An underwater acoustics laboratory calibrates sonar projectors and hydrophones in an indoor fresh-water tank 15 m long, 10 m wide and 7.5 m deep. An integrator is equipping the site and needs a pool-spanning positioning gantry. It must place a projector, a reference hydrophone abreast of it, and a second hydrophone at a chosen distance along the tank. The projector and second hydrophone move in three directions and turn. The reference hydrophone also moves across and vertically on its own. That makes ten controlled motions.

The integrator supplies the controller and poolside cabinet, and wants one place to plug in. The gantry is erected in the finished, humid hall. One is built a year, at a price near €500,000 without controls. The maker is a machine builder with general machining, fabrication, finishing and assembly, and suppliers for castings, mouldings, electronics and drive components.

| Need | Target or limit |
|---|---|
| Payload | projector 3,000 kg; hydrophones 100 kg each |
| Depth below hall floor | 2.5 m at full payload; 3.8 m for projectors up to 100 kg; hydrophones 3.5 m |
| Projector and second hydrophone | 7 m across, 13 m along, centred; 2 to 12 m apart |
| Speed | 100 mm/s level; projector lift 30 mm/s, hydrophone lifts 50 mm/s; 6°/s over ±180° |
| Projector position | within ±5 mm |
| Motor power off | every position held |
| Floor | 1.5 m strip beside each tank edge, 22 m long; anchors at least 250 mm from the edge |
| Hall crane | 3.2 t, hook at 9.5 m |
| Device faces | heavy: 100 mm spigot, eight M16 on 250 mm; light projector: ISO 9409-1-125-6-M10; hydrophones: ISO 9409-1-80-6-M8 |
| Supply and safety | 400 V three-phase; IEC 60204-1, ISO 13850 |

## Design

**What hangs over the water**

The hard case is 3,000 kg at the bottom of a long vertical member, carried across a 10 m tank. I estimate 1.0 t for that member, 0.85 t for its turntable and lift, and 0.7 t for the carriage. The lift therefore carries 4 t (39 kN) and the girders 5.55 t. With the carriage 4 m off centre, the nearer leg carries about 79 kN.

**Three devices, one strip of floor**

| Choice | Taken | Rejected, and why |
|---|---|---|
| Varying the distance | two bridges on one pair of tracks | A second pair of tracks lets the bridges pass, but another 370 mm of soleplate takes the 1.32 m strip to 1.69 m |
| Main span | two girders, mast between them | One girder puts the mast to one side and twists under it |
| Running gear | profile rails and racks | Crane wheels need flange play, which eats into ±5 mm |
| Heavy lift | rigid mast, rack on each side | A rope cannot steer or turn the load; screws for a 5.2 m stroke are long and slender |
| Bridge build-up | legs and girders bolted | A welded main bridge weighs about 5.7 t; the crane lifts 3.2 t |

The reference hydrophone shares the main bridge on its own carriage. The second hydrophone gets a lower, lighter bridge. Neighbours on one rail must be parked for the other's full travel.

**Girders that barely sag**

Each main girder is a 500 × 150 mm box with 10 mm webs and 25 mm flanges, the top one ground to 24.5 mm. Its second moment is about 5.6 × 10⁸ mm⁴.

- Bending at mid-span is about 105 kN m with self-weight and the hydrophone carriage. That gives roughly 50 MPa at the rail holes.
- The front girder's share of the payload, 51%, on a simple 10.72 m span sags it 15,100 × 10,720³ / (48 × 210,000 × 5.6 × 10⁸) = 3.3 mm. This repeats, so the controller can map it out.

The light bridge has 400 × 100 mm boxes with 6 mm webs.

Both legs are rigid. The loaded portal pushes each rail outward with an estimated 55 kN, still to be tested. At least fifteen M12 rail screws lie under a main foot, but the push enters at its four blocks, and the screws' grip there must be worked out before release.

**A mast that stays straight**

The mast is a 300 × 12 mm tube, 6 m long. Stopping from 100 mm/s in one second puts 300 N on the mast's flange, 5.43 m below the lower guide pads. The tube bends 300 × 5,430³ / (3 × 210,000 × 1.13 × 10⁸) = 0.7 mm. A 200 mm tube of the same wall would bend 2.4 mm, half the position allowance.

Guide pads 480 mm apart with 0.1 mm total play add 0.1 / 480 × 5,430 = 1.1 mm. The front pads therefore close up on set screws, and only one guide bar locates the mast sideways, where the 1.1 mm stays.

Light projectors hang on a 40 mm rod, 1.32 m of it free, which is unbolted for heavy ones.

**Force at each axis**

Needs assume a one-second ramp and 1% rolling resistance.

| Axis | Needs | Drive gives |
|---|---|---|
| Main travel, 11.6 t | 2.3 kN | 2 × 450 N m / 50 mm = 18 kN |
| Main cross, 5.55 t | 1.1 kN | 450 / 48 mm = 9.4 kN |
| Main turn, 1 m radius of gyration | 0.3 kN m plus ring friction | 450 × 156/18 = 3.9 kN m |
| Main lift | 39 kN | 70 kN from two 3 kW motors |
| Hydrophone cross | 0.1 kN | 100 / 36 mm = 2.8 kN |
| Light turn | under 0.1 kN m | 100 × 125/18 = 0.69 kN m |
| Hydrophone lifts, 210 kg | 2.1 kN | 72 / 24 mm = 3.0 kN |

The light travel reuses the main travel drive. Six axis drives share one planetary gearbox and motor, which suits a single machine better than six tailored ones.

If one lift drive fails, the other sees 39.2 kN × 55 mm = 2.16 kN m against its 3.0 kN m gearbox. Its brake holds 35 × 110 = 3.85 kN m. A roller behind each rack takes the pinion's thrust. Under the heavier leg, each of four size 45 blocks carries about 20 kN on average.

**Plate, because only one is built**

Castings and moulds cannot repay their patterns at one a year. The price aim points to cut plate, stock bar and catalogue drives.

| Pieces | Material | Process and what it asks |
|---|---|---|
| Tracks, girders, legs, decks | S355 | laser-cut or sawn, welded; 1 mm left for milled seats, 0.5 mm for ground ones |
| Turntables | S355 | laser-cut, ground both sides |
| Mast | S355 tube, 316 flange and guide bars | sawn, welded watertight, bars ground |
| Hydrophone poles | 6063-T6 | bought extrusion, sawn and drilled |
| Guide pads | HDPE | sawn and milled |
| Pinions | 42CrMo4; 420 at the wet racks | turned, hobbed, hardened |
| Chain trays | DX51D galvanised | laser-cut, folded |

A girder's last web closes the box, so nobody can weld inside. The stiffeners have tabs that reach into slots in the webs and are plug-welded from outside.

Rails, racks, slewing rings, servos, gearboxes, energy chains and switches are bought. Four magnesium anodes protect the mast's wet end.

**Ten axes of cable without a second lane**

Two floor chains lie tail to tail in one trough. A second lane would add about 150 mm and leave only 30 mm of the floor strip. Three more chains feed the carriages. A hanging conduit loop follows the main turntable through ±180°, and a smaller cable loop follows the light one. All 13 motor leads end at one connector panel.

The three signal lines trail through the water, away from motor power, to a screened box on the same floor plate. Their spare length is handled by hand, on the strip that the legs sweep. Both strips, and the floor at the tank's ends that the girders cross at chest and head height, must therefore be fenced, with gates that stop all axes when opened; long moves then go in stages, and the fences' place has to be settled with the integrator.

**Erection and upkeep**

Fit each track with its rail and rack, then set it down, level, anchor and grout it. Set the legs on their blocks. The girders' dowel holes are reamed together with the legs'; then each girder, with its dowels and rail in place, is lowered on and bolted. Build each carriage aside and lower it on. The tower is bolted round the lying mast and lowered with it through the turntable. Poles, floor chains and wiring follow. Planetary gearboxes lift out with their pinions, and pad wear is taken up at the set screws.

**Check against the brief**

| Target | Verdict |
|---|---|
| Payloads | To be tested by proof load; girder about 50 MPa, lift 39 of 70 kN |
| Depths | Met: 2.95 m heavy, 4.33 m light projector, 4.10 m for the shallower hydrophone on its rod, though a device bolted straight to that pole's face starts at 3.49 m and must itself reach the last 14 mm to 3.5 m |
| Across and along | Met with neighbours parked: at least 8.0 m across and ±7.25 m along |
| Distance apart | Met: 1.48 m to over 12 m |
| Speeds and turn | Speeds met, though main cross uses all of its motor's rated speed: 100 / 48 × 100 = 208 rad/s of 1,500 W / 7.2 N m = 208 rad/s; ±180° to be tested with the cable loops |
| ±5 mm | To be tested after error mapping |
| Hold without power | Main lift met; other brakes to be tested |
| Floor | Met by the gantry itself: 1.32 m strip, about 19.7 m long with chain loops, anchors 277 mm from the edge; that the cabinet's plugs and the fences fit the other 0.18 m isn't shown and must be drawn |
| Crane | Met: heaviest lift, the right track, about 2.2 t; lifting in the mast takes its eye to about 8.6 m |
| Device faces | Met: 100 mm recess, eight M16 on 250 mm; 80 mm recess, six M10 on 125 mm; 50 mm bore, six M8 on 80 mm |
| Supply and safety | 400 V met; stop buttons on all four legs, stop function to be tested with the cabinet; gated fences and edge interlock still missing |
| Price | Not costed, which must be done before release; served by plate weldments, shared drives and bought parts |

Weak spots still open:

- The rigid portal loads the rails sideways; if the screws' grip falls short, one leg must be made to give.
- The reference hydrophone reaches only 2.9 m to the right of centre; the laboratory must say whether that is enough.
- The mast and poles must be raised before they pass the tank's edges, also to park there. A lowered mast would hit the wall with up to 27 kN behind it, the travel drives' peak, so an interlock must let mast and poles pass the edges only when fully raised, and beyond them let them down only while a button is held, to take on devices.
- A 100 kg projector on the slim rod sways at 2.8 Hz or less and needs time to settle, still to be worked out for its real length.
- The girders' insides carry shop primer at most, and the track and cross rails and racks are only blackened. Neither is shown to last in the humid hall, so their protection must be specified.

The model below still lacks the gated fences, and the integrator's controller needs the interlock at the tank's edges. I won't release the design until the rail screws' grip is worked out, the price is costed, the fences are drawn and the interlock is in the controller's specification.

design.py (build123d, millimetres) builds the pieces and their assembly, and ends with product, the parts list, where each made piece names the folder of its shop programs. Its other words: bodies: what moves as one, the first standing still; joins: how the copies of a body hold; joints: a tree, each at 0 in the pose drawn; stops: copies that meet at the end of a range; couples: gears, screws, belts and cables; cables: drawn only; order: each copy with the way it comes from, and how far; show: about six seconds of the product at work; stands: false if it is held, hung or bolted down; mounted: what a wall, door or bench holds; carries: the load of its use; yearly: how many are made in a year; spec: the ratings, loads, sizes and flows of such a product; drives: what moves each axis; tools: tool points with their payload; tolerances: datums, sizes and fits that matter, by piece. Part 1 of 4:

FILE: design.py
"""Ten-axis positioning gantry over an acoustic test tank: two twin-girder bridges on one pair of floor tracks."""

import math
from collections import defaultdict
from types import SimpleNamespace as Sizes

from build123d import *


# x runs across the tank and y along it. Heights count from the hall floor, which lies FLOOR above the transducer's tip.
X, Y, Z = Vector(1, 0, 0), Vector(0, 1, 0), Vector(0, 0, 1)
ON = (Align.CENTER, Align.CENTER, Align.MIN)
UNDER = (Align.CENTER, Align.CENTER, Align.MAX)
STANDING = (Align.CENTER, Align.MIN)
BOTH = (-1, 1)

# Fasteners: ISO 273 holes, ISO 4762 and ISO 4017 heads, ISO 7089 washers, ISO 4032 nuts. All but the lid, board, earth and device screws are set with threadlocker
PITCH = {3: 0.5, 4: 0.7, 5: 0.8, 6: 1, 8: 1.25, 10: 1.5, 12: 1.75, 16: 2, 18: 1, 20: 2.5, 24: 3}
CLEAR = {3: 3.2, 4: 4.5, 5: 5.5, 6: 6.6, 8: 9, 10: 11, 12: 13.5, 16: 17.5, 18: 18.5, 20: 22, 24: 26}
COUNTERBORE = {5: 9.5, 6: 11, 8: 15, 10: 18, 12: 20, 16: 26}
CAP_HEAD = {3: (5.5, 2.5), 4: (7, 3), 5: (8.5, 4), 6: (10, 5), 8: (13, 6), 10: (16, 8), 12: (18, 10), 16: (24, 14)}
HEX_HEAD = {6: (10, 4), 8: (13, 5.3), 10: (16, 6.4), 12: (18, 7.5), 16: (24, 10), 20: (30, 12.5), 24: (36, 15)}
SLEEVE = {8: (8.4, 12), 10: (10.5, 14)}  # bore and outside of the spacers that carry a screw's load through plastic
NUT = {6: 5.2, 10: 8.4, 12: 10.8}
WASHER = {8: (8.4, 16, 1.6), 12: (13, 24, 2.5), 20: (21, 37, 3)}
LEAD_IN, KEYWAY_RADIUS, HUB_FILLET = 0.5, 0.5, 0.8
EDGE_BREAK = 0.5  # ground round the large plates of girders, legs and decks; all other cut edges are deburred by hand, 0.2 to 0.5
PLAY = 0.4  # of a plate in a slot
TIGHT = 0.03  # by which the hole that keeps an m6 dowel is reamed under size
SLIP = 0.02  # by which the hole that comes off it again is reamed over size
FINE_PITCH = 1.5
# Weldments are stress-relieved and straightened. Then FACING is milled off the seats of blocks and slewing rings,
# and GROUND is ground off those of rails, racks, girders and tower brackets, off the tables and off the guide bars
FACING, GROUND = 1, 0.5

# Profile rails and their blocks, ISO 12090-1. Rails and racks are butted from shorter lengths; only the poles' rails are drawn so
RAIL_45 = Sizes(width=45, height=38, screw=12, bore=CLEAR[12], pitch=105, sink=17, top=70, gap=9.5, block=(139, 97, 86), holes=(60, 60), thread=10, deep=17, grams_mm=10.4, grams=2730)
RAIL_25 = Sizes(width=23, height=22, screw=6, bore=CLEAR[6], pitch=60, sink=9, top=40, gap=5.5, block=(84, 58, 48), holes=(35, 35), thread=6, deep=8, grams_mm=3.2, grams=510)
RAIL_20 = Sizes(width=20, height=17.5, screw=5, bore=6, pitch=60, sink=8.5, top=30, gap=4.6, block=(77.5, 50.5, 44), holes=(36, 32), thread=5, deep=6, grams_mm=2.2, grams=300)

# Racks, DIN 867 teeth. back: from the pitch line to the back; hole: from the back to the screws; slot: by how much the outer holes are drawn out along the rack
TRACK_RACK = Sizes(module=4, width=40, back=35, hole=12, screw=8, slot=0, length=18800)
CROSS_RACK = Sizes(module=3, width=30, back=26, hole=9, screw=8, slot=0, length=11800)
MAST_RACK = Sizes(module=5, width=50, back=44, hole=14, screw=12, slot=0, length=5900)
POLE_RACK = Sizes(module=2, width=24, back=22, hole=8, screw=6, slot=3, length=5800)
RACK_SCREW_PITCH = 125
RACK_LOCATED = 500  # so far from its middle a slotted rack keeps round holes
PRESSURE_ANGLE = 20
BACKLASH = 0.1

# Servo motors with brake and absolute encoder, IEC 60072 flanges; key: DIN 6885 width, height, shaft depth, length
SMALL_SERVO = Sizes(name="Small servo", frame=80, pilot=70, circle=90, screw=6, flange=10, shaft=(19, 35), key=(6, 6, 3.5, 20), body=130, brake=40, encoder=25, bolt=20, grams=4000, sold="AC servo motor 80, 400 V 750 W, 2.4 N m, brake, absolute encoder")
MEDIUM_SERVO = Sizes(name="Medium servo", frame=130, pilot=110, circle=145, screw=8, flange=12, shaft=(22, 55), key=(6, 6, 3.5, 40), body=190, brake=50, encoder=30, bolt=25, grams=10500, sold="AC servo motor 130, 400 V 1500 W, 7.2 N m, brake, absolute encoder")
LARGE_SERVO = Sizes(name="Large servo", frame=180, pilot=114.3, circle=200, screw=12, flange=18, shaft=(35, 79), key=(10, 8, 5, 63), body=320, brake=80, encoder=45, bolt=35, grams=30000, sold="AC servo motor 180, 400 V 3000 W, 19 N m, brake 35 N m, absolute encoder")
SERVO_PILOT = 4
SOCKET = (26, 35)  # M23 hybrid socket: diameter, and how far it stands out

# Gearboxes: the mounting face is z = 0 and the shaft points down; shoulder and seat place the pinion
# A pinion is shrunk on, its bore ground under size by tight. The fit alone carries 1.8 times the peak torque or more, and the key backs it up; hub: diameter and length
SMALL_GEARBOX = Sizes(name="Small gearbox", servo=SMALL_SERVO, frame=90, flange=12, barrel=100, pilot=(80, 8), circle=100, screw=6, screws=4, shaft=22, tight=0.03, shoulder=27, seat=40, hub=None, key=(6, 6, 3.5, 36), end=(32, 4, 8),
                      wheel=(66, 35, 70), motor=Plane((0, 0, 145)), stem=(14, 74.5), ratio=100, grams=4500, sold="planetary gearbox 90, 100:1, 100 N m")
MEDIUM_GEARBOX = Sizes(name="Medium gearbox", servo=MEDIUM_SERVO, frame=140, flange=18, barrel=160, pilot=(130, 12), circle=165, screw=10, screws=4, shaft=40, tight=0.05, shoulder=13, seat=54, hub=(80, 14), key=(12, 8, 5, 50), end=(52, 6, 12),
                       wheel=(108, 55, 115), motor=Plane((0, 0, 250)), stem=(20, 134.5), ratio=100, grams=17000, sold="planetary gearbox 140, 100:1, 450 N m")
WORM_GEARBOX = Sizes(name="Worm gearbox", servo=SMALL_SERVO, body=(140, 110, 96), offset=15, flange=12, pilot=(60, 3), circle=85, screw=8, screws=4, shaft=22, tight=0.03, shoulder=19, seat=28, hub=None, key=(6, 6, 3.5, 25), end=(32, 4, 8),
                     wheel=(80, 36, 60), motor=Plane((55, 85, 48), x_dir=Z, z_dir=Y), stem=(29, 120), ratio=50, grams=3800, sold="worm gearbox 55, 50:1, 72 N m")
BEVEL_GEARBOX = Sizes(name="Bevel gearbox", servo=LARGE_SERVO, body=(300, 450, 280), offset=-15, neck=(190, 60), disc=250, flange=20, pilot=(180, 4), circle=215, screw=12, screws=8, shaft=60, tight=0.06, shoulder=8, seat=95, hub=(85, 20), key=(18, 11, 7, 90), end=(74, 8, 16),
                      wheel=(240, 170, 230), motor=Plane((0, 390, 200), x_dir=X, z_dir=Y), stem=(50, 269.5), ratio=110, grams=95000, sold="helical bevel gearbox, 110:1, 3000 N m, output bearings for 65 kN")  # either one holds the mast and 1.5 times its load

# Pinions
TRAVEL_PINION = Sizes(name="Travel pinion", module=4, teeth=25, gearbox=MEDIUM_GEARBOX)
CROSS_PINION = Sizes(name="Cross pinion", module=3, teeth=32, gearbox=MEDIUM_GEARBOX)
SLEW_PINION = Sizes(name="Slew pinion", module=6, teeth=18, gearbox=MEDIUM_GEARBOX)
LIFT_PINION = Sizes(name="Lift pinion", module=5, teeth=22, gearbox=BEVEL_GEARBOX)
SMALL_CROSS_PINION = Sizes(name="Small cross pinion", module=3, teeth=24, gearbox=SMALL_GEARBOX)
SMALL_SLEW_PINION = Sizes(name="Small slew pinion", module=4, teeth=18, gearbox=SMALL_GEARBOX)
POLE_PINION = Sizes(name="Pole pinion", module=2, teeth=24, gearbox=WORM_GEARBOX)

# Plates that carry a gearbox; wide holes or slots set the mesh
DRIVE_PLATE = Sizes(size=(250, 190, 20), holes=(200, 100), screw=12, wide=15, window=150)
SMALL_DRIVE_PLATE = Sizes(size=(160, 110, 10), holes=(128, 60), screw=8, window=96)
ADJUST = 6

# Slewing rings: the inner ring stands on the deck, the geared outer ring carries the table
MAIN_RING = Sizes(name="Main ring", bore=730, race=828, height=91, step=11, module=6, teeth=156, inner=776, outer=878, screw=16, screws=36, deep=30, grams=(68000, 87000))
LIGHT_RING = Sizes(name="Light ring", bore=350, race=420, height=66, step=9, module=4, teeth=125, inner=382, outer=460, screw=10, screws=16, deep=20, grams=(19000, 24000))
RING_DOWEL = Sizes(d=10, length=40, proud=8, slot=(14, 10.1), deep=10)  # two stand in the inner ring: one locates it in a hole of the deck, the other clocks it in a radial slot
SEAT_PLAY = 0.15  # round a gearbox's pilot in a milled seat
MESH_PLAY = 1  # round a slewing gearbox's pilot, to set the mesh
RACE_DEPTH = 6

# Tracks; u counts outward from the rail
GAUGE = 10720
SECTION, SECTIONS = 4800, 4
TRACK_END = SECTION * SECTIONS / 2
TRACK_RAIL = 19110
BEAM = Sizes(width=250, height=150, wall=8, corner=16, u=72)
# Jack screws in every third soleplate level the tracks; then 25 of epoxy grout is poured under all, as part of the hall floor
SOLEPLATE = Sizes(size=(370, 120, 20), pitch=400, anchors=310, anchor=20, buried=60, grout=25, jack=(16, 50), jack_y=36)  # the anchors' sleeves are set in the concrete
SEAT_HEIGHT, RAIL_SEAT, RACK_SEAT = 25 - GROUND, 60, 30
SEAT_MARGIN, SEAT_CORNER = 7, 11  # of the milled seats round blocks and rings
TRACK_TOP = SOLEPLATE.size[2] + BEAM.height + SEAT_HEIGHT
TRAVEL_DRIVE_U = 90
END_STOP = Sizes(u=(-120, 210), height=290, thick=20, vent=30)

# Legs
FOOT_U = (-160, 210)
FOOT_THICK = 25
FOOT_LEVEL = TRACK_TOP + RAIL_45.top - FACING
LEG_LEVEL = FOOT_LEVEL + FOOT_THICK
SKIRT = Sizes(height=65, thick=12, end=15, notch=42, rail=56, rack=(130, 181))
BUFFER_U, SWITCH_U, BUFFER_LEVEL = 80, (-100, -65), 230  # a foot's two range switches are staggered, so that each faces plain plate on the other bridge
LEG_PLATE, LEG_WAIST, LEG_HEAD = 15, 240, 1000
LEG_RIB = (110, 12)
GUSSET_THICK = 12
HEAD_U, HEAD_WAIST = (-500, 640), 400
SEAT_BOLTS, SEAT_DOWELS = (-420, -140, 200, 560), (-280, 400)
LEAD_HOLE, LEAD_HOLES, WEB_HOLES, LEAD_LEVEL, LEG_BOX_LEVEL = 30, 340, 170, 760, 1020
LEAD_DROP_U = -150  # the leads come down a left leg close to its ribs, clear of the lowered probe pole
TOW_PLATE = Sizes(u=(115, 440), width=70, thick=10, bolts=(140, 185), screw=10, chain=365)

# Bridges
SPAN = 12000
BAY, TAB, TAB_PITCH = 1200, 200, 400
FLANGE_PROUD = 6
MAIN = Sizes(name="Main", y=0, top=2170, depth=500, width=150, spacing=1250, web=10, flange=25, diaphragm=8, rail=RAIL_45, rails=(-600, 635), pad=30 - GROUND, head=25 - GROUND, bolt=24, bolt_length=50, bolt_row=42, dowel=20,
             foot=1650, blocks=(-715, -500, 500, 715), leg_web=1560, ribs=290, knee=780, belt=1190, hole=(270, 1410, 150), tow=-390, trays=BOTH, sign=(1120, 280, 2), sign_at=(5150, 255), marks=(-4750, 4030))
LIGHT = Sizes(name="Light", y=2050, top=1570, depth=400, width=100, spacing=700, web=6, flange=15, diaphragm=6, rail=RAIL_25, rails=(-350, 368), pad=25 - GROUND, head=20 - GROUND, bolt=16, bolt_length=40, bolt_row=30, dowel=12,
              foot=1200, blocks=(-460, 460), leg_web=960, ribs=135, knee=720, belt=960, hole=(150, 900, 70), tow=250, trays=(1,), sign=(560, 140, 2), sign_at=(5490, 250), marks=(-4600, 4850))
# The seats of rails and racks, and the guide bars, are too long for the mill and are faced on the slideway grinder
RACK_INSET = 12  # from a girder's inner face to the pitch line
UNDER_PAD = Sizes(size=(230, 150, 20), pitch=1000, count=8)
END_MARK = (200, 25, 5)  # bright strips on the rear girders, near the ends of the cross travel
BUFFER_BRACKET = Sizes(size=(100, 160, 20), above=31, buffer=40)
BUFFER = Sizes(d=75, height=50, stud=12, length=37)
SMALL_BUFFER = Sizes(d=50, height=30, stud=10, length=28)
SWITCH = Sizes(thread=18, length=80, nut=4, gap=3, recessed=8)  # IEC 60947-5-2; inductive ones pass their vane at gap, optical ones look ahead from behind a buffer
TRAY = Sizes(length=1920, count=5, width=130, height=45, thick=2, radius=2, off=5, arms=1600, screw=115, lap=60)
TRAY_ARM = (60, 195, 10)
# The two floor chains lie opposed in one trough: tail to tail, loops outward. Past its own tail an upper run glides over the feed trough's bars,
# and on along the other chain's lower run, which lies still. The buffers between the bridges keep the two upper runs apart
TROUGH = Sizes(length=1940, count=10, width=142, height=120, thick=3, radius=3)
# The leads come in by a window under the bars, and the tail brackets by notches; both run through the bend, to edge from the floor's middle
FEED_TROUGH = Sizes(y=TROUGH.length / 2, window=(400, 62), notch=(86, 48), edge=56, corner=3)
GLIDE_BAR = Sizes(size=(700, 25, 8), ramp=3, angle=15, slot=(30, 6), slots=(-310, -240, 240, 310))  # plug-welded in the walls' slots, and masked for painting
TROUGH_ARM = Sizes(u=(130, 470), width=80, thick=10, pitch=1200)

# Energy chains: the moving end is x = 0 and the loop lies toward -x. Each is long enough for its axis's whole range.
CHAIN_OFF = 65  # from the girder's face
FLOOR_BED = SOLEPLATE.size[2] + TROUGH.thick + 1
FLOOR_RISE = LEG_LEVEL + TOW_PLATE.thick - FLOOR_BED
FEED_Y, FLOOR_TAILS, TRAY_TAIL = 800, 800, 640  # the floor chains are fed between their tails; a cross chain's tail lies so far from its tray's middle
TAIL_BRACKET = Sizes(name="Tail bracket", length=80, foot=15, height=45, thick=2, holes=50, hole=9, play=0.5)
FLOOR_BRACKET = Sizes(**vars(TAIL_BRACKET) | dict(name="Floor tail bracket", foot=35, hole=22))  # its screws stand outside the trough's wall
MAIN_FLOOR_CHAIN = Sizes(name="Main floor chain", width=130, height=70, link=90, radius=175, loop=4600, tail=860, rise=FLOOR_RISE, sag=(1500, 1100))
LIGHT_FLOOR_CHAIN = Sizes(name="Light floor chain", width=130, height=70, link=90, radius=175, loop=3850, tail=1170, rise=FLOOR_RISE, sag=(1500, 1100))
MAIN_CHAIN = Sizes(name="Main cross chain", width=80, height=50, link=70, radius=170, loop=2650, tail=2890, rise=376, sag=(1200, 1100))
LIGHT_CHAIN = Sizes(name="Light cross chain", width=80, height=50, link=70, radius=220, loop=2610, tail=2950, rise=456, sag=(1200, 1200))
PROBE_CHAIN = Sizes(name="Probe chain", width=80, height=50, link=70, radius=176, loop=1090, tail=6150, rise=351, sag=None)
TONGUE = (50, 6)
HANGER, SHELF = (155, 225, 10), (155, 100, 10)

# Carriages, about their mast or pole
MAIN_DECK = Sizes(x=(-700, 1040), y=(-645, 705), thick=25, hole=660, blocks=(-520, 520), rib=(1060, 140, 20), rib_x=425, drive=820, travel=4000, post=(900, -470), box=(810, 230), clamp=(810, -130), hanger=432, home=212)
LIGHT_DECK = Sizes(x=(-360, 460), y=(-400, 415), thick=20, hole=320, blocks=(-230, 230), rib=(570, 90, 12), rib_x=225, drive=365, travel=4700, post=(385, -310), box=(394, -110), hanger=370, home=135)
PROBE_DECK = Sizes(x=(-160, 330), y=(-660, 690), thick=25, blocks=(-85, 235), rib_x=185, drive=75, box=(235, 300), hanger=90, lead=(280, 480), lead_hole=45)
PROBE_X = -3020
LUG = Sizes(width=170, thick=15, rim=24, switch=58, level=42, y=-420, home=60)
HOME_TAB = (50, 7)  # its switch has a short range, and does not sense the table's rim behind it
MAIN_TABLE = Sizes(d=1080, thick=25 - 2 * GROUND, hole=480)
LIGHT_TABLE = Sizes(d=630, thick=15 - 2 * GROUND, box=(-20, -180))

# Tower, from the table's top
TOWER_FOOT, TOWER_BOLT, TOWER_DOWEL = 20 - GROUND, 20, 12
GUIDE = Sizes(y=185, wall=(320, 640, 35), foot=145, rib=12, seat=(70, 30, 20), bolts=(130, 95), pads=(80, 560), pocket=(165, 15), switch_x=130, switches=(190, 440))
# The pads lie in pockets of the walls. Set screws close the front ones up to the mast and take up wear; one bar alone locates it sideways
PAD = Sizes(size=(70, 140), rear=50, front=30, play=0.05, side=0.05, loose=2, sleeve=20, screws=46, backing=8, gap=2, give=1.5, jack=(16, 25), jacks=70)
# Eight ties bolt the guides to the lift walls, so that the tower is one closed frame
TIE = Sizes(section=(50, 70), y=232, levels=(70, 535), screw=16, screws=36, deep=28)
# A roller behind each rack takes its pinion's thrust and keeps the mesh: stud-type track roller NUKR 62
ROLLER = Sizes(d=62, width=29, race=38, collar=44, gap=1, stud=24, thread=24, boss=(50, 25))
LIFT = Sizes(x=245, wall=(520, 660, 25), level=270, foot=(175, 395, 690), notch=400, gusset=(220, 270, 12), bolts=(150, 620))
STAND = Sizes(x=(330, 450), z=(560, 1300), thick=10, saddle=(505, 545), box=900, clamp=650, bolts=(590, 650))
SADDLE = Sizes(d=220, thick=50, groove=8)

MAST = Sizes(d=300, wall=12, length=6000, depth=2190)  # welded watertight at both ends, so that its bore stays dry
GUIDE_BAR = Sizes(width=20 - 2 * GROUND, height=50 - GROUND, x=78, face=176)  # bevelled to lie on the tube, and welded along both flanks
MAST_SEAT = (50, 16 - GROUND)
MAST_FLANGE = Sizes(d=430, thick=35, recess=100, sink=10, circle=250, screw=16, screws=8, deep=23, dowel=12, dowel_r=90, dowel_deep=18)  # devices up to 3000 kg bolt on here
MAST_GUSSET = Sizes(size=(55, 100, 12), angle=35)
ANODE = Sizes(d=60, thick=20, circle=370, screw=8)
MAST_CAP = Sizes(d=320, thick=25, ears=(460, 100), vent=6, vent_x=100)  # the vent is plugged after welding and a leak test
MAST_BUFFER_Y = 190
LIFTING_LUG = (130, 130, 25, 56)
CAM = Sizes(size=(70, 220, 6), y=152, levels=(170, 5660))
ADAPTER = Sizes(d=290, thick=20, spigot=8, play=0.06, collar=(118, 10))
EXTENSION = Sizes(d=40, length=1320, play=0.2, short=5)  # for devices up to 100 kg; it passes through spigot and flange, and is welded on both sides of each
DEVICE_FLANGE = Sizes(d=160, thick=30, recess=80, sink=8, spigot=6, circle=125, screw=10, screws=6, dowel=10)  # ISO 9409-1-125-6-M10
TRANSDUCER = Sizes(d=90, length=395, flange=12)
FLOOR = MAST.depth + MAST_FLANGE.thick + ADAPTER.thick + ADAPTER.collar[1] + EXTENSION.length + DEVICE_FLANGE.thick + TRANSDUCER.length

# Poles and the heads that guide them
# The tank holds fresh water; rails, rack and screws are bedded on the anodised pole in isolating paste
# Each rail is butted from five lengths, and the pole is drilled through them, so that their errors of pitch don't add up
# The rack's slots and the spacer's wide holes take up the scatter of their long row of screws
POLE = Sizes(side=80, wall=10, corner=14, length=6000, rail=1200, screws=62, spacer=12, spacer_bore=9, window=(124, 96), notch=((-48, -8), (0, 82)))
PROBE_POLE_LEVEL, LIGHT_POLE_LEVEL = 1500, -2390
POLE_END = Sizes(width=104, y=(-50, 99), thick=20, bore=50, flood=(4, 41), buffer=(20, 74), circle=80, screw=8, screws=6, dowel=8)  # the foot: ISO 9409-1-80-6-M8
PROBE_ROD = Sizes(d=28, length=600, flange=100, thick=12, spigot=6, thread=10)
HYDROPHONE = (22, 120)
CHEEK_Y, CHEEK_THICK, HEAD_WALL, CHEEK_FEET = (-45, 84), 20, 15, (-25, 35)
CHEEK_X = POLE.side / 2 + RAIL_20.top
POLE_DRIVE_LEVEL, POLE_SWITCH = 105, (-30, 20)
PROBE_HEAD = Sizes(name="Probe", height=240, blocks=(65, 190), screws=(15, 225))
LIGHT_HEAD = Sizes(name="Light", height=510, blocks=(65, 465), screws=(15, 255, 495))
LIGHT_GUSSET = (160, 25, 12)
STOP_BLOCK = Sizes(size=(56, 30, 35), screw=10, screws=28)  # with the wall, a full seat for the cap's buffer

# Cable posts
MAIN_POST = Sizes(name="Main", side=80, wall=4, height=2120, arm=220, hang=180, foot=(150, 15), bolts=116, screw=12, turn=150)
LIGHT_POST = Sizes(name="Light", side=50, wall=5, height=1250, arm=130, hang=100, foot=(96, 12), bolts=74, screw=8, turn=90)
BALANCER = Sizes(d=140, thick=70, drop=170, stud=10)

# Junction boxes and their board
BOX = Sizes(size=(130, 180, 80), wall=3, lid=5, mounts=(80, 150), corners=(114, 164), boss=12, gland=22, frame=(124, 68, 17))
SEAL = (6.7, 11, 1)
EARTH, LEG_EARTH, EARTH_OFF = (0, 130), (105, 0), 40  # the earth screw in the steelwork, about its box and off its wall
EARTH_LUG = Sizes(d=12, thick=1, length=20, barrel=6)
GLANDS = [(-40, 54, 38), (0, 54, 38), (40, 54, 38), *((x, 20, 19) for x in range(-50, 51, 20))]  # grommets of the split entry frame: across, height, diameter
BOARD = Sizes(size=(90, 100, 1.6), holes=(80, 90))
FLOOR_PLATE = Sizes(size=(200, 800, 10), at=(6220, 650), signals=-310)
PANEL = Sizes(size=(120, 360, 120), columns=8, pitch=40, levels=(85, 40), socket=(26, 20))  # M23 feed-through sockets
CONTROL_SOCKETS = Sizes(d=30, main=8, light=9)  # the two of them that take the control cables are M27, with 28 poles
SIGNAL_BOX = Sizes(size=(80, 110, 50), columns=3, pitch=30, levels=(25,), socket=(14, 15))  # insulated BNC feed-through sockets
EAR = 20
STOP_STATION = Sizes(side=68, height=53, head=40, ears=84, level=1000)  # one on each leg, ISO 13850
LIFT_LEAD, MOTOR_LEAD, CONTROL_LEAD, SWITCH_LEAD, CONDUIT, ROPE = 16, 12, 14, 5, 42, 3  # cable diameters
BIGHT = Sizes(lengths=(4000, 2500, 4500), widths=(60, 60, 80))  # the spare length of the transducer's, the probe's and the light pole's signal line
CLAMP = Sizes(size=(70, 25, 50), screws=56)  # at both ends of the conduit
MAIN_LOOP, LIGHT_LOOP = 1470, 760  # height above the deck of the conduit loops, which pay out as the tables turn


# ---------------------------------------------------------------- features that many pieces share

def row(pitch, count):
    return [(k - (count - 1) / 2) * pitch for k in range(count)]


def grid(dx, dy, x=0, y=0):
    return [(x + i * dx / 2, y + j * dy / 2) for i in BOTH for j in BOTH]


def polar(radius, angle):
    return radius * math.cos(math.radians(angle)), radius * math.sin(math.radians(angle))


def bolt_circle(d, count, x=0, y=0, start=0.5):
    return [(x + u, y + v) for u, v in (polar(d / 2, (k + start) * 360 / count) for k in range(count))]


def screw_row(length, pitch):
    return row(pitch, 2 * int(length / pitch / 2))


def pitch_radius(gear):
    return gear.module * gear.teeth / 2


def holes(d, points):
    """Holes right through, along z, in the part being built."""
    with Locations(*points):
        Hole(d / 2)


def blind(d, depth, points, face):
    with Locations(face), Locations(*points):
        Cylinder(d / 2, depth, align=UNDER, mode=Mode.SUBTRACT)


def counterbored(screw, sink, points, top, bore=None):
    holes(bore or CLEAR[screw], points)
    blind(COUNTERBORE[screw], sink, points, Plane.XY.offset(top))


def disc(d, z0, z1, mode=Mode.ADD):
    with Locations((0, 0, z0)):
        Cylinder(d / 2, z1 - z0, align=ON, mode=mode)


def patch(x, y, radius=0, mode=Mode.ADD):
    """A rectangle between two x and two y, in the sketch being built."""
    with Locations((sum(x) / 2, sum(y) / 2)):
        if radius:
            RectangleRounded(x[1] - x[0], y[1] - y[0], radius, mode=mode)
        else:
            Rectangle(x[1] - x[0], y[1] - y[0], mode=mode)


def block_seat(r):
    """Length and width of the seat that is milled for a block."""
    return tuple(size + 2 * SEAT_MARGIN for size in r.block[1:])


def block_seats(size, points):
    """In the underside of the plate being built."""
    with BuildSketch() as seats, Locations(*points):
        RectangleRounded(*size, SEAT_CORNER)
    extrude(seats.sketch, amount=FACING, mode=Mode.SUBTRACT)


def lead_in(part, *diameters):
    """Chamfers the mouths of the bores on the axis of the part being built."""
    chamfer([e for e in part.edges().filter_by(GeomType.CIRCLE) if e.is_closed and any(abs(2 * e.radius - d) < 0.001 for d in diameters)], LEAD_IN)


def break_edges(plate, sides=(0, -1)):
    """Chamfers the outline of the plate being built, on its underside (0) and its top (-1)."""
    faces = plate.faces().sort_by(Axis.Z)
    chamfer([edge for side in sides for edge in faces[side].outer_wire().edges()], EDGE_BREAK)


def flat_bar(length, width, thick, d=0, points=()):
    with BuildPart() as bar:
        Box(length, width, thick, align=ON)
        if points:
            holes(d, points)
    return bar.part


def gusset(base, height, thick, tip=12):
    with BuildPart() as plate:
        with BuildSketch():
            Polygon((0, 0), (base, 0), (base, tip), (tip, height), (0, height), align=None)
        extrude(amount=thick)
    return plate.part


def turned(steps):
    """A shaft along z from its (diameter, from, to) steps."""
    with BuildPart() as shaft:
        for step in steps:
            disc(*step)
    return shaft.part


# ---------------------------------------------------------------- standard parts

def make_cap_screw(d, length):
    head, socket = CAP_HEAD[d]
    with BuildPart() as screw:
        disc(d, -length, 0)
        disc(head, 0, d)
        with BuildSketch(Plane.XY.offset(d)):
            RegularPolygon(socket / 2, 6, major_radius=False)
        extrude(amount=-0.55 * d, mode=Mode.SUBTRACT)
    return screw.part


def make_bolt(d, length):
    flats, height = HEX_HEAD[d]
    with BuildPart() as bolt:
        with BuildSketch():
            RegularPolygon(flats / 2, 6, major_radius=False)
        extrude(amount=height)
        disc(d, -length, 0)
    return bolt.part


def make_set_screw(d, length):
    with BuildPart() as screw:
        disc(d, -length, 0)
        with BuildSketch():
            RegularPolygon(d / 4, 6, major_radius=False)
        extrude(amount=-0.6 * d, mode=Mode.SUBTRACT)
    return screw.part


def make_washer(d):
    bore, outside, thick = WASHER[d]
    with BuildPart() as washer:
        disc(outside, 0, thick)
        Hole(bore / 2)
    return washer.part


def make_sleeve(d, length):
    bore, outside = SLEEVE[d]
    with BuildPart() as sleeve:
        disc(outside - 0.1, 0, length)
        Hole(bore / 2)
    return sleeve.part


def make_pad_sleeve():
    return make_sleeve(8, PAD.sleeve)


def make_post_sleeve():
    return make_sleeve(10, MAIN_POST.side - 2 * MAIN_POST.wall)


def make_saddle_sleeve():
    return make_sleeve(10, SADDLE.thick)


def make_nut(d):
    with BuildPart() as nut:
        with BuildSketch():
            RegularPolygon(HEX_HEAD[d][0] / 2, 6, major_radius=False)
        extrude(amount=NUT[d])
        Hole(d / 2)
    return nut.part


def make_dowel(d, length):
    with BuildPart() as dowel:
        disc(d, 0, length)
        chamfer(dowel.edges().filter_by(GeomType.CIRCLE), d / 10)
    return dowel.part


def make_key(width, height, length):
    with BuildPart() as key:
        with BuildSketch():
            SlotOverall(length, width)
        extrude(amount=height)
    return key.part


def make_anchor():
    with BuildPart() as anchor:
        add(make_bolt(SOLEPLATE.anchor, SOLEPLATE.size[2] + SOLEPLATE.buried))
    return anchor.part


def rubber_buffer(b):
    with BuildPart() as buffer:
        disc(b.d, 0, b.height)
        chamfer(buffer.edges().sort_by(Axis.Z)[-1], b.d / 20)
        disc(b.stud, -b.length, 0)
    return buffer.part


def make_buffer():
    return rubber_buffer(BUFFER)


def make_small_buffer():
    return rubber_buffer(SMALL_BUFFER)


def make_roller_stud():
    """Its collar bears on z = 0, and the stud points down."""
    r = ROLLER
    top = r.width + 2 * r.gap
    with BuildPart() as stud:
        add(turned([(r.stud, -r.boss[1] - r.thread, -r.boss[1]), (r.stud - 0.02, -r.boss[1], 0), (r.collar, 0, r.gap), (r.race, 0, top), (r.collar, top - r.gap, top)]))
        with BuildSketch(Plane.XY.offset(top)):
            RegularPolygon(7, 6, major_radius=False)
        extrude(amount=-10, mode=Mode.SUBTRACT)
    return stud.part


def make_roller_ring():
    r = ROLLER
    with BuildPart() as ring:
        disc(r.d, r.gap + 0.05, r.gap + r.width - 0.05)
        chamfer(ring.edges().filter_by(GeomType.CIRCLE), 1)
        Hole(r.race / 2 + 0.025)
    return ring.part


def make_limit_switch():
    """The sensing face is z = 0; the plug is at the other end."""
    return turned([(SWITCH.thread, 0, SWITCH.length - 10), (12, SWITCH.length - 10, SWITCH.length)])


def make_range_switch():
    return make_limit_switch()


def make_home_switch():
    return make_limit_switch()


def make_switch_nut():
    with BuildPart() as nut:
        with BuildSketch():
            RegularPolygon(12, 6, major_radius=False)
        extrude(amount=SWITCH.nut)
        Hole(SWITCH.thread / 2)
    return nut.part


# ---------------------------------------------------------------- rails, racks and slewing rings

def rail_section(r, play=0):
    w, waist, h = r.width / 2 + play, 0.36 * r.width + play, r.height
    half = [(w, -play), (w, 0.45 * h), (waist, 0.58 * h), (waist, 0.68 * h), (w, 0.8 * h), (w, h + play)]
    with BuildSketch(Plane.YZ) as section:
        Polygon(*half, *[(-y, z) for y, z in reversed(half)], align=None)
    return section.sketch


def make_rail(r, length):
    with BuildPart() as rail:
        extrude(rail_section(r), amount=length / 2, both=True)
        counterbored(r.screw, r.sink, [(x, 0) for x in screw_row(length, r.pitch)], r.height, r.bore)
    return rail.part


def make_block(r):
    length, steel, width = r.block
    with BuildPart() as block:
        with Locations((0, 0, r.gap)):
            Box(steel, width, r.top - r.gap, align=ON)
            Box(length, width - 2, r.top - r.gap - 2, align=ON)  # end caps and seals
        extrude(rail_section(r, 0.05), amount=length, both=True, mode=Mode.SUBTRACT)
        blind(r.thread, r.deep, grid(*r.holes), Plane.XY.offset(r.top))
    return block.part


def tooth_gap(module):
    """Half the width of a straight-flanked gap at the root and at the tip."""
    slope, half = math.tan(math.radians(PRESSURE_ANGLE)), (math.pi * module / 2 + BACKLASH) / 2
    return half - 1.25 * module * slope, half + module * slope


def rack_holes(k):
    return [(x, k.hole - k.back) for x in screw_row(k.length, RACK_SCREW_PITCH)]


def rack_slot(k):
    with BuildPart() as slot:
        for width, floor in ((CLEAR[k.screw], -1), (COUNTERBORE[k.screw], k.width - k.screw - 1)):
            with BuildSketch(Plane.XY.offset(floor)):
                SlotCenterToCenter(k.slot, width)
            extrude(amount=k.width + 1 - floor)
    return slot.part


def make_rack(k):
    """The pitch line is the x axis, the teeth point to +y, and a gap lies at x = 0."""
    m, step, (root, tip) = k.module, math.pi * k.module, tooth_gap(k.module)
    gaps = row(step, 2 * int(k.length / 2 / step - 0.5) + 1)
    teeth = [(x + u, v) for x in reversed(gaps) for u, v in ((tip, m), (root, -1.25 * m), (-root, -1.25 * m), (-tip, m))]
    outline = Wire.make_polygon([(-k.length / 2, m), (-k.length / 2, -k.back), (k.length / 2, -k.back), (k.length / 2, m), *teeth])
    hole = turned([(CLEAR[k.screw], -1, k.width), (COUNTERBORE[k.screw], k.width - k.screw - 1, k.width + 1)])
    slotted = [p for p in rack_holes(k) if k.slot and abs(p[0]) > RACK_LOCATED]
    with BuildPart() as rack:
        extrude(Face(outline), amount=k.width, dir=Z, clean=False)
        with Locations(*[p for p in rack_holes(k) if p not in slotted]):
            add(hole, clean=False, mode=Mode.SUBTRACT)
        if slotted:
            slot = rack_slot(k)
            with Locations(*slotted):
                add(slot, clean=False, mode=Mode.SUBTRACT)
    return rack.part


def raceway(r, play):
    middle, radius = r.height / 2, r.race / 2 + play
    return [(radius, middle - RACE_DEPTH), (radius + RACE_DEPTH, middle), (radius, middle + RACE_DEPTH)]


def ring_dowels(r):
    return bolt_circle(r.inner, 2)


def make_inner_ring(r):
    top, seated = r.height - r.step, RING_DOWEL.length - RING_DOWEL.proud
    with BuildPart() as ring:
        with BuildSketch(Plane.XZ):
            Polygon((r.bore / 2, 0), (r.race / 2, 0), *raceway(r, 0), (r.race / 2, top), (r.bore / 2, top), align=None)
        revolve()
        blind(r.screw, r.deep, bolt_circle(r.inner, r.screws), Plane.XY.offset(r.deep))
        blind(RING_DOWEL.d - TIGHT, seated, ring_dowels(r), Plane.XY.offset(seated))
    return ring.part


def make_geared_ring(r):
    m, radius, (root, tip) = r.module, pitch_radius(r), tooth_gap(r.module)
    gap = [Vector(radius + m, -tip), Vector(radius - 1.25 * m, -root), Vector(radius - 1.25 * m, root), Vector(radius + m, tip)]
    relief = m / 30  # the involute's hollow on so large a wheel
    teeth = [(p + Y * math.copysign(relief, p.Y)).rotate(Axis.Z, k * 360 / r.teeth) for k in range(r.teeth) for p in gap]
    with BuildPart() as ring:
        with BuildSketch(Plane.XY.offset(r.step)):
            Polygon(*teeth, align=None)
        extrude(amount=r.height - r.step)
        with BuildSketch(Plane.XZ):
            Polygon((0, 0), (r.race / 2 + 0.1, 0), *raceway(r, 0.1), (r.race / 2 + 0.1, r.height), (0, r.height), align=None)
        revolve(mode=Mode.SUBTRACT)
        counterbored(r.screw, r.screw, bolt_circle(r.outer, r.screws), r.step + r.screw)
    return ring.part


# ---------------------------------------------------------------- drives

def rotor_steps(s, room=0):
    """Shaft, journals, magnet drum, brake disc and code disc; with room, the space that they turn in."""
    d, length = s.shaft
    brake, code = s.body + s.brake / 2, s.body + s.brake + s.encoder / 3
    return [(d - 0.02, -length, -SERVO_PILOT), (d + 6 + room / 10, -SERVO_PILOT, code), (s.frame / 2 + 2 * room, 2 * s.flange - room, s.body - 2 * s.flange + room),
            (0.65 * s.frame + 2 * room, brake - 4 - room, brake + 4 + room), (0.45 * s.frame + 2 * room, code - room, code + 3 + room)]


def servo_flats(s):
    return s.circle - CAP_HEAD[s.screw][0] - 4


def keyway_top(shaft, key):
    return shaft / 2 - key[2] + key[1] + KEYWAY_RADIUS


def key_seat(floor, key):
    """A DIN 6885 A keyway, in the shaft being built."""
    with BuildSketch(floor) as slot:
        SlotOverall(key[3], key[0])
    extrude(slot.sketch, amount=key[1], mode=Mode.SUBTRACT)


def motor_key_place(s):
    d, length = s.shaft
    return Plane((d / 2 - s.key[2], 0, -(length + SERVO_PILOT) / 2), x_dir=Z, z_dir=X)


def make_servo_rotor(s):
    with BuildPart() as rotor:
        add(turned(rotor_steps(s)))
        chamfer(rotor.edges().sort_by(Axis.Z)[0], LEAD_IN)
        key_seat(motor_key_place(s), s.key)
    return rotor.part


def make_servo_stator(s):
    with BuildPart() as stator:
        with BuildSketch():
            RectangleRounded(s.frame, s.frame, s.screw)
        extrude(amount=s.flange)
        with BuildSketch():
            RegularPolygon(servo_flats(s) / 2, 8, major_radius=False, rotation=22.5)
        extrude(amount=s.body)
        chamfer(stator.edges().group_by(Axis.Z)[-1], 1.5)
        disc(s.pilot - 0.04, -SERVO_PILOT, 0)
        add(turned(rotor_steps(s, 1)), mode=Mode.SUBTRACT)
        holes(CLEAR[s.screw], bolt_circle(s.circle, 4))
    return stator.part


def servo_socket(s):
    return Plane((servo_flats(s) / 2 + SOCKET[1], 0, s.body + s.brake / 2), z_dir=X)


def make_servo_brake(s):
    with BuildPart() as brake:
        with BuildSketch(Plane.XY.offset(s.body)):
            RegularPolygon(servo_flats(s) / 2, 8, major_radius=False, rotation=22.5)
        extrude(amount=s.brake)
        chamfer(brake.edges().group_by(Axis.Z)[-1], 3)
        with Locations(servo_socket(s)):
            Cylinder(SOCKET[0] / 2, SOCKET[1] + 2, align=UNDER)
        add(turned(rotor_steps(s, 1)), mode=Mode.SUBTRACT)
    return brake.part


def make_servo_encoder(s):
    with BuildPart() as encoder:
        disc(0.8 * s.frame, s.body + s.brake, s.body + s.brake + s.encoder)
        chamfer(encoder.edges().sort_by(Axis.Z)[-1], s.encoder / 4)
        add(turned(rotor_steps(s, 1)), mode=Mode.SUBTRACT)
    return encoder.part


def output_steps(g, room=0):
    wheel, low, high = g.wheel
    return [(g.shaft + 10 + room / 10, -g.shoulder, low), (wheel + 2 * room, low - room, high + room)]


def input_steps(g, room=0):
    """Hub, locating bearing and first pinion."""
    (d, length), (stem, reach) = g.servo.shaft, g.stem
    return [(d + 20 + room / 10, -length, 0 if room else -SERVO_PILOT - 2), (d + 28 + room / 10, -length - 8 - room / 20, -length + room / 20), (stem + room / 10, -reach - room, -length)]


def key_place(g):
    """The floor of the shaft's keyway."""
    return Plane((g.shaft / 2 - g.key[2], 0, -g.shoulder - g.seat / 2), x_dir=Z, z_dir=X)


def make_gearbox_output(g):
    end = -g.shoulder - g.seat + 0.5  # short of the pinion's face, so that the end washer clamps
    with BuildPart() as output:
        add(turned([(g.shaft, end, -g.shoulder), *output_steps(g)]))
        chamfer(output.edges().sort_by(Axis.Z)[0], LEAD_IN)
        disc(g.end[2], end, end + 2.5 * g.end[2], Mode.SUBTRACT)
        key_seat(key_place(g), g.key)
    return output.part


def make_gearbox_input(g):
    d, length = g.servo.shaft
    with BuildPart() as hub:
        add(turned(input_steps(g)))
        disc(d, -length - 2, 0, Mode.SUBTRACT)
        Box(keyway_top(d, g.servo.key), g.servo.key[0], length, align=(Align.MIN, Align.CENTER, Align.MAX), mode=Mode.SUBTRACT)
    return hub.part


def planetary(g):
    return hasattr(g, "barrel")


def gearbox_bores(g):
    """The rooms of both shafts, the motor's pilot and the screw holes, in the case being built."""
    s = g.servo
    add(turned(output_steps(g, 1)), mode=Mode.SUBTRACT)
    with Locations(g.motor):
        add(turned(input_steps(g, 1)), mode=Mode.SUBTRACT)
    blind(s.pilot, SERVO_PILOT + 1, [(0, 0)], g.motor)
    blind(s.screw, 2 * s.screw, bolt_circle(s.circle, 4), g.motor)
    blind(CLEAR[g.screw] if planetary(g) else g.screw, g.flange, bolt_circle(g.circle, g.screws), Plane.XY.offset(g.flange))


def make_planetary_case(g):
    with BuildPart() as case:
        with BuildSketch():
            RectangleRounded(g.frame, g.frame, g.screw)
        extrude(amount=g.flange)
        disc(g.pilot[0] - 0.04, -g.pilot[1], 0)
        disc(g.frame - 4, 0, g.barrel)
        gearbox_bores(g)
    return case.part


def make_motor_adapter(g):
    with BuildPart() as adapter:
        with BuildSketch(g.motor):
            RectangleRounded(g.servo.frame, g.servo.frame, g.servo.screw)
        extrude(amount=g.barrel - g.motor.origin.Z)
        gearbox_bores(g)
    return adapter.part


def make_worm_gearbox_case():
    g = WORM_GEARBOX
    length, width, height = g.body
    with BuildPart() as case:
        with BuildSketch(), Locations((g.offset, 0)):
            RectangleRounded(length, width, 12)
        extrude(amount=height)
        with BuildSketch(Plane.XY.offset(height)):  # the cast pocket round the bearing boss
            with Locations((g.offset, 0)):
                RectangleRounded(length - 14, width - 14, 6)
            Circle(g.circle / 2, mode=Mode.SUBTRACT)
        extrude(amount=-12, mode=Mode.SUBTRACT)
        disc(g.shaft + 20, height - 25, height, Mode.SUBTRACT)
        disc(g.pilot[0] - 0.04, -g.pilot[1], 0)
        with Locations(g.motor):
            Box(g.servo.frame, g.servo.frame, 14, align=UNDER)
            Cylinder(28, 45, align=UNDER)
        gearbox_bores(g)
    return case.part


def make_bevel_gearbox_case():
    g = BEVEL_GEARBOX
    (depth, height, width), (neck, off) = g.body, g.neck
    with BuildPart() as case:
        with BuildSketch(Plane.XY.offset(off)), Locations((0, g.offset)):
            RectangleRounded(depth, height, 90)
        extrude(amount=width)
        fillet(case.edges().group_by(Axis.Z)[0] + case.edges().group_by(Axis.Z)[-1], 35)
        with Locations(*[(x, g.offset - height / 2 + 45, z) for x, z in grid(depth - 70, width - 110, 0, off + width / 2)]):
            Box(60, 80, 50)  # cast feet
        disc(neck, 0, off + width + 8)
        disc(g.disc, 0, g.flange)
        disc(g.pilot[0] - 0.04, -g.pilot[1], 0)
        with BuildSketch(g.motor):
            RectangleRounded(g.servo.frame + 30, g.servo.frame + 30, 40)
        extrude(amount=-30)
        with Locations(g.motor):
            Cone(100, 88, 220, align=UNDER)
        gearbox_bores(g)
    return case.part


def spur_outline(module, teeth):
    """Involute teeth, one of them on +x."""
    radius, angle = module * teeth / 2, math.radians(PRESSURE_ANGLE)
    base, root, tip = radius * math.cos(angle), radius - 1.25 * module, radius + module

    def half(r):
        roll = math.acos(min(base / r, 1))
        return math.degrees((math.pi * module / 2 - BACKLASH) / (2 * radius) + math.tan(angle) - angle - math.tan(roll) + roll)

    def root_fillet(roll):
        """Radius and angle of the point that the hob's rounded tip cuts."""
        out = 1 + nose / math.hypot(depth, roll)
        land = tooth_gap(module)[0] - nose * math.tan(math.pi / 4 - angle / 2)
        x, y = radius - depth * out, roll * out
        return math.hypot(x, y), 180 / teeth - math.degrees(math.atan2(y, x) - (roll - land) / radius)

    nose, depth = 0.2 * module, 1.05 * module
    foot = [root_fillet(depth / math.tan(angle) * (k / 4) ** 2) for k in range(5)]
    flank = [foot[-1], *((r, half(r)) for r in (foot[-1][0] + (tip - foot[-1][0]) * (k / 4) ** 1.5 for k in range(1, 5)))]
    edges = []
    for middle in (k * 360 / teeth for k in range(teeth)):
        edges += [Edge.make_spline([Vector(polar(r, middle + side * a)) for r, a in curve]) for side in BOTH for curve in (foot, flank)]
        edges.append(Edge.make_three_point_arc(*(polar(tip, middle + k * half(tip)) for k in (-1, 0, 1))))
        edges.append(Edge.make_three_point_arc(*(polar(root, middle + a) for a in (foot[0][1], 180 / teeth, 360 / teeth - foot[0][1]))))
    return Face(Wire(edges))


def hub_length(g):
    return g.hub[1] if g.hub else 0


def pinion(p):
    g = p.gearbox
    with BuildPart() as gear:
        extrude(Pos(Z * hub_length(g)) * spur_outline(p.module, p.teeth), amount=g.seat - hub_length(g), dir=Z)
        if g.hub:
            disc(g.hub[0], 0, g.hub[1])
            fillet(gear.edges().filter_by(lambda e: e.is_closed).sort_by(Axis.Z)[-1], HUB_FILLET)
        Hole((g.shaft - g.tight) / 2)
        lead_in(gear, g.shaft - g.tight)
        with BuildSketch():  # DIN 6885 keyway
            patch((0, keyway_top(g.shaft, g.key)), row(g.key[0], 2), KEYWAY_RADIUS)
        extrude(amount=g.seat, mode=Mode.SUBTRACT)
    return gear.part


def make_travel_pinion():
    return pinion(TRAVEL_PINION)


def make_cross_pinion():
    return pinion(CROSS_PINION)


def make_slew_pinion():
    return pinion(SLEW_PINION)


def make_lift_pinion():
    return pinion(LIFT_PINION)


def make_small_cross_pinion():
    return pinion(SMALL_CROSS_PINION)


def make_small_slew_pinion():
    return pinion(SMALL_SLEW_PINION)


def make_pole_pinion():
    return pinion(POLE_PINION)


def end_washer(g):
    d, thick, screw = g.end
    with BuildPart() as washer:
        disc(d, 0, thick)
        chamfer(washer.edges().sort_by(Axis.Z)[-1], LEAD_IN)
        Hole(CLEAR[screw] / 2)
    return washer.part


def make_small_end_washer():
    return end_washer(SMALL_GEARBOX)


def make_medium_end_washer():
    return end_washer(MEDIUM_GEARBOX)


def make_large_end_washer():
    return end_washer(BEVEL_GEARBOX)


def gearbox_seat(g, x=0, y=0, play=SEAT_PLAY):
    """The bore for a gearbox's pilot and its screw holes, in the plate being built."""
    holes(g.pilot[0] + play, [(x, y)])
    holes(g.screw if planetary(g) else CLEAR[g.screw], bolt_circle(g.circle, g.screws, x, y))


def make_drive_plate():
    length, width, thick = DRIVE_PLATE.size
    with BuildPart() as plate:
        with BuildSketch():
            RectangleRounded(length, width, 10)
        extrude(amount=thick)
        gearbox_seat(MEDIUM_GEARBOX)
        holes(DRIVE_PLATE.screw, grid(*DRIVE_PLATE.holes))
    return plate.part


def make_small_drive_plate():
    p = SMALL_DRIVE_PLATE
    with BuildPart() as plate:
        with BuildSketch():
            RectangleRounded(*p.size[:2], 8)
            with Locations(*grid(*p.holes)):
                SlotCenterToCenter(ADJUST, CLEAR[p.screw], rotation=90, mode=Mode.SUBTRACT)
        extrude(amount=p.size[2])
        gearbox_seat(SMALL_GEARBOX)
    return plate.part


def drive_seat(place):
    """The window that a medium gearbox stands in, and the wide holes for its plate's bolts, in the plate being built."""
    p = DRIVE_PLATE
    with BuildSketch() as window, Locations(place):
        RectangleRounded(p.window, p.window, 12)
        with Locations(*grid(*p.holes)):
            Circle(p.wide / 2)
    extrude(window.sketch, amount=FOOT_THICK, mode=Mode.SUBTRACT)


# ---------------------------------------------------------------- tracks

TRACK_PITCH_U = TRAVEL_DRIVE_U + pitch_radius(TRAVEL_PINION)
RACK_SEAT_U = TRACK_PITCH_U + TRACK_RACK.back - TRACK_RACK.hole


def jack_screws(x=0, y=0):
    return [(x + side * SOLEPLATE.anchors / 2, y + side * SOLEPLATE.jack_y) for side in BOTH]


def make_soleplate():
    with BuildPart() as plate:
        Box(*SOLEPLATE.size, align=ON)
        holes(CLEAR[SOLEPLATE.anchor], [(x, 0) for x in row(SOLEPLATE.anchors, 2)])
        holes(SOLEPLATE.jack[0], jack_screws())
    return plate.part


def make_track_beam():
    with BuildPart() as beam:
        with BuildSketch(Plane.YZ):
            RectangleRounded(BEAM.width, BEAM.height, BEAM.corner)
            RectangleRounded(BEAM.width - 2 * BEAM.wall, BEAM.height - 2 * BEAM.wall, BEAM.corner - BEAM.wall, mode=Mode.SUBTRACT)
        extrude(amount=SECTION / 2, both=True)
    return beam.part

def track_seat(width, screw, screws, section):
    """The seat on the first or second section from the track's middle; +x points to the track's end."""
    middle = (section - 0.5) * SECTION
    return flat_bar(SECTION, width, SEAT_HEIGHT, screw, [(y - middle, 0) for y in screws if abs(y - middle) < SECTION / 2])


def rail_seat(section):
    return track_seat(RAIL_SEAT, RAIL_45.screw, screw_row(TRACK_RAIL, RAIL_45.pitch), section)


def rack_seat(section):
    return track_seat(RACK_SEAT, TRACK_RACK.screw, screw_row(TRACK_RACK.length, RACK_SCREW_PITCH), section)


def make_rail_seat():
    return rail_seat(1)


def make_end_rail_seat():
    return rail_seat(2)


def make_rack_seat():
    return rack_seat(1)


def make_end_rack_seat():
    return rack_seat(2)


def make_end_stop():
    with BuildPart() as stop:
        with BuildSketch():
            patch(END_STOP.u, (0, END_STOP.height), 10)
        extrude(amount=END_STOP.thick)
        holes(BUFFER.stud, [(BUFFER_U, BUFFER_LEVEL)])
        holes(END_STOP.vent, [(BEAM.u, BEAM.height / 2)])
    return stop.part


# ---------------------------------------------------------------- legs

def head_level(b):
    return b.top - b.depth - b.pad - b.head


def leg_height(b):
    return head_level(b) - LEG_LEVEL


def leg_width(b, level):
    return LEG_WAIST + (LEG_HEAD - LEG_WAIST) * (level - b.knee) / (head_level(b) - b.knee)


def foot_screws(b):
    return [p for y in b.blocks for p in grid(*RAIL_45.holes, 0, y)]


def seat_bolts(b, y=0):
    return [(u, y + side * b.bolt_row) for u in SEAT_BOLTS for side in BOTH]


def seat_dowels(b, y=0):
    return [(u, y + side * b.bolt_row) for u, side in zip(SEAT_DOWELS, BOTH)]


def stop_y(b):
    """The stop station stands in the bay between a rib and a Y plate."""
    return -(b.ribs + b.spacing / 2) / 2


def foot_plate(b):
    with BuildPart() as foot:
        with BuildSketch():
            patch(FOOT_U, (-b.foot / 2, b.foot / 2))
        extrude(amount=FOOT_THICK)
        drive_seat(Location((TRAVEL_DRIVE_U, 0), 90))
        holes(CLEAR[RAIL_45.thread], foot_screws(b))
        holes(TOW_PLATE.screw, [(u, b.tow) for u in TOW_PLATE.bolts])
        holes(LEAD_HOLE, [(TRAVEL_DRIVE_U, y) for y in row(LEAD_HOLES, 2)])
        block_seats(block_seat(RAIL_45)[::-1], [(0, y) for y in b.blocks])
    return foot.part


def leg_web(b):
    half, top, height = b.leg_web / 2, (b.spacing + b.width) / 2, leg_height(b)
    shoulder = b.belt - LEG_LEVEL + 2 * GUSSET_THICK
    with BuildPart() as web:
        with BuildSketch():
            Polygon((-half, 0), (half, 0), (half, shoulder), (top, height), (-top, height), (-half, shoulder), align=None)
            with Locations(*[(y, 0) for y in row(b.spacing, 2)]):  # halving joints with the Y plates
                Rectangle(LEG_PLATE + PLAY, height, mode=Mode.SUBTRACT)
        extrude(amount=LEG_PLATE)
        break_edges(web)
        holes(6, box_seat(0, LEG_BOX_LEVEL - LEG_LEVEL, earth=LEG_EARTH) + stop_screws(stop_y(b), STOP_STATION.level - LEG_LEVEL))
        holes(LEAD_HOLE, [(y, LEAD_LEVEL - LEG_LEVEL) for y in row(WEB_HOLES, 2)])
    return web.part


def leg_plate(b, cable_way):
    knee, height = b.knee - LEG_LEVEL, leg_height(b)
    half = [(LEG_WAIST / 2, 0), (LEG_WAIST / 2, knee), (LEG_HEAD / 2, height - GUSSET_THICK), (LEG_HEAD / 2, height)]
    with BuildPart() as plate:
        with BuildSketch():
            Polygon(*half, *[(-u, z) for u, z in reversed(half)], align=None)
            with Locations((0, height)):
                Rectangle(LEG_PLATE + PLAY, height, mode=Mode.SUBTRACT)
        extrude(amount=LEG_PLATE)
        break_edges(plate)
        if cable_way:
            u, level, d = b.hole
            holes(d, [(u, level - LEG_LEVEL)])
    return plate.part


def belt_gusset(b):
    return gusset(round(leg_width(b, b.belt) / 2) - LEG_PLATE, (b.leg_web - b.spacing - LEG_PLATE) / 2, GUSSET_THICK)


def head_plate(b):
    with BuildPart() as head:
        with BuildSketch():
            Rectangle(HEAD_WAIST, b.spacing)
            for y in row(b.spacing, 2):
                patch(HEAD_U, (y - b.width / 2, y + b.width / 2))
        extrude(amount=b.head)
        break_edges(head)
        for y in row(b.spacing, 2):
            holes(CLEAR[b.bolt], seat_bolts(b, y))
            holes(b.dowel, seat_dowels(b, y))
    return head.part


def make_main_foot_plate():
    return foot_plate(MAIN)


def make_light_foot_plate():
    return foot_plate(LIGHT)


def make_main_side_skirt():
    return flat_bar(MAIN.foot - 2 * SKIRT.end, SKIRT.height, SKIRT.thick)


def make_light_side_skirt():
    return flat_bar(LIGHT.foot - 2 * SKIRT.end, SKIRT.height, SKIRT.thick)


def make_main_leg_web():
    return leg_web(MAIN)


def make_light_leg_web():
    return leg_web(LIGHT)


def make_main_left_leg_plate():
    return leg_plate(MAIN, cable_way=False)


def make_main_right_leg_plate():
    return leg_plate(MAIN, cable_way=True)


def make_light_left_leg_plate():
    return leg_plate(LIGHT, cable_way=False)


def make_light_right_leg_plate():
    return leg_plate(LIGHT, cable_way=True)


def make_main_leg_rib():
    return flat_bar(leg_height(MAIN), *LEG_RIB)


def make_light_leg_rib():
    return flat_bar(leg_height(LIGHT), *LEG_RIB)


def make_knee_gusset():
    return gusset(LEG_RIB[0], LEG_RIB[0], GUSSET_THICK)


def make_main_leg_gusset():
    return belt_gusset(MAIN)


def make_light_leg_gusset():
    return belt_gusset(LIGHT)


def make_main_head_plate():
    return head_plate(MAIN)


def make_light_head_plate():
    return head_plate(LIGHT)


def end_skirt(switch_u):
    low = FOOT_LEVEL - SKIRT.height
    with BuildPart() as skirt:
        with BuildSketch():
            patch(FOOT_U, (0, SKIRT.height))
            for u in (row(SKIRT.rail, 2), SKIRT.rack):
                patch(u, (-SKIRT.notch, SKIRT.notch), 6, Mode.SUBTRACT)
        extrude(amount=SKIRT.end)
        holes(BUFFER.stud, [(BUFFER_U, BUFFER_LEVEL - low)])
        holes(CLEAR[SWITCH.thread], [(switch_u, BUFFER_LEVEL - low)])
    return skirt.part


def make_end_skirt():
    return end_skirt(SWITCH_U[0])


def make_far_end_skirt():
    return end_skirt(SWITCH_U[1])


def tongue_holes(c):
    return [(TONGUE[0] / 2, y) for y in row(c.width - 24, 2)]


def make_tow_plate():
    t = TOW_PLATE
    with BuildPart() as plate:
        with BuildSketch():
            patch(t.u, row(t.width, 2), 5)
        extrude(amount=t.thick)
        holes(CLEAR[t.screw], [(u, 0) for u in t.bolts])
        holes(6, [(t.chain + y, 0) for _, y in tongue_holes(MAIN_FLOOR_CHAIN)])
    return plate.part


# ---------------------------------------------------------------- girders: welded boxes; a stiffener's tabs are plug-welded in the webs' slots

def inside(b):
    """Width and height of a girder's hollow."""
    return b.width - 2 * b.web, b.depth - 2 * b.flange + GROUND


def cross_pitch_line(b):
    return (b.spacing - b.width) / 2 + RACK_INSET


def girder_web(b):
    with BuildPart() as web:
        with BuildSketch():
            Rectangle(SPAN, b.depth - FLANGE_PROUD, align=STANDING)
            with Locations(*[(x, b.depth / 2) for x in row(TAB_PITCH, SPAN // TAB_PITCH)]):
                Rectangle(TAB + PLAY, b.web + PLAY, mode=Mode.SUBTRACT)
        extrude(amount=b.web)
        break_edges(web, sides=[-1])  # the outer face; the inner one's edges lie in the seams
    return web.part


def top_flange(b, side):
    middle = side * b.spacing / 2
    with BuildPart() as flange:
        Box(SPAN, inside(b)[0], b.flange - GROUND, align=ON)
        break_edges(flange, sides=[-1])
        holes(b.rail.screw, [(x, b.rails[side > 0] - middle) for x in screw_row(SPAN, b.rail.pitch)])
        if side > 0:
            holes(CROSS_RACK.screw, [(x, cross_pitch_line(b) - y - middle) for x, y in rack_holes(CROSS_RACK)])
    return flange.part


def diaphragm(b):
    width, height = inside(b)
    with BuildPart() as plate:
        with BuildSketch() as outline:
            Rectangle(width, height)
            chamfer(outline.vertices(), 12)  # clear of the long seams
        extrude(amount=b.diaphragm)
        holes(width / 2, [(0, z) for z in row(height / 2, 2)])
    return plate.part


def stiffener(b):
    with BuildPart() as plate:
        with BuildSketch():
            Rectangle(BAY - 80, inside(b)[0])
            with GridLocations(TAB_PITCH, 0, BAY // TAB_PITCH, 1):
                Rectangle(TAB, b.width - b.web / 2)
        extrude(amount=b.web)
    return plate.part


def seat_pad(b):
    with BuildPart() as pad:
        with BuildSketch():
            patch(HEAD_U, row(b.width, 2))
        extrude(amount=b.pad)
        holes(b.bolt, seat_bolts(b))
        holes(b.dowel - TIGHT, seat_dowels(b))
    return pad.part


def make_main_girder_web():
    return girder_web(MAIN)


def make_light_girder_web():
    return girder_web(LIGHT)


def make_main_bottom_flange():
    return flat_bar(SPAN, inside(MAIN)[0], MAIN.flange)


def make_light_bottom_flange():
    return flat_bar(SPAN, inside(LIGHT)[0], LIGHT.flange)


def make_main_front_flange():
    return top_flange(MAIN, -1)


def make_main_rear_flange():
    return top_flange(MAIN, 1)


def make_light_front_flange():
    return top_flange(LIGHT, -1)


def make_light_rear_flange():
    return top_flange(LIGHT, 1)


def make_main_diaphragm():
    return diaphragm(MAIN)


def make_light_diaphragm():
    return diaphragm(LIGHT)


def make_main_girder_end():
    return flat_bar(*inside(MAIN), MAIN.diaphragm, MAIN.diaphragm + 1, [(0, 0)])  # with a vent


def make_light_girder_end():
    return flat_bar(*inside(LIGHT), LIGHT.diaphragm, LIGHT.diaphragm + 1, [(0, 0)])  # with a vent


def make_main_stiffener():
    return stiffener(MAIN)


def make_light_stiffener():
    return stiffener(LIGHT)


def make_main_seat_pad():
    return seat_pad(MAIN)


def make_light_seat_pad():
    return seat_pad(LIGHT)


def make_under_pad():
    return flat_bar(*UNDER_PAD.size)


def make_main_name_plate():
    return flat_bar(*MAIN.sign)


def make_light_name_plate():
    return flat_bar(*LIGHT.sign)


def make_end_mark():
    return flat_bar(*END_MARK)


def make_buffer_bracket():
    return flat_bar(*BUFFER_BRACKET.size, BUFFER.stud, [(0, BUFFER_BRACKET.size[1] / 2 - BUFFER_BRACKET.buffer)])


def make_tray_arm():
    return flat_bar(*TRAY_ARM, 6, [(0, TRAY.lap + TRAY.screw - TRAY_ARM[1] / 2)])


def tray_holes():
    return [(x, TRAY.screw - TRAY.off - TRAY.width / 2) for x in row(TRAY.arms, 2)]


def tail_screws(c, t, x=0, y=0):
    """Of the two brackets t that hold a chain's tail."""
    return grid(t.holes, c.width + 2 * (t.play + t.hole), x, y)


def tray_tail_holes():
    """All trays have them; those that are not used drain it."""
    return [p for side in BOTH for p in tail_screws(MAIN_CHAIN, TAIL_BRACKET, side * TRAY_TAIL, CHAIN_OFF - TRAY.off - TRAY.width / 2)]


def folded_channel(t):
    with BuildPart() as channel:
        with BuildSketch(Plane.YZ):
            patch(row(t.width, 2), (0, 2 * t.height), t.radius + t.thick)
            patch(row(t.width - 2 * t.thick, 2), (t.thick, 2 * t.height), t.radius, Mode.SUBTRACT)
            Rectangle(t.width, t.height, align=STANDING, mode=Mode.INTERSECT)
        extrude(amount=t.length / 2 - 1, both=True)
    return channel.part


def make_tray():
    with BuildPart() as tray:
        add(folded_channel(TRAY))
        holes(CLEAR[6], tray_holes() + tray_tail_holes())
    return tray.part


def make_floor_trough():
    return folded_channel(TROUGH)


def glide_level():
    """Of the bars' underside in the trough; their top is level with the lower runs'."""
    return TROUGH.thick + MAIN_FLOOR_CHAIN.height - GLIDE_BAR.size[2]
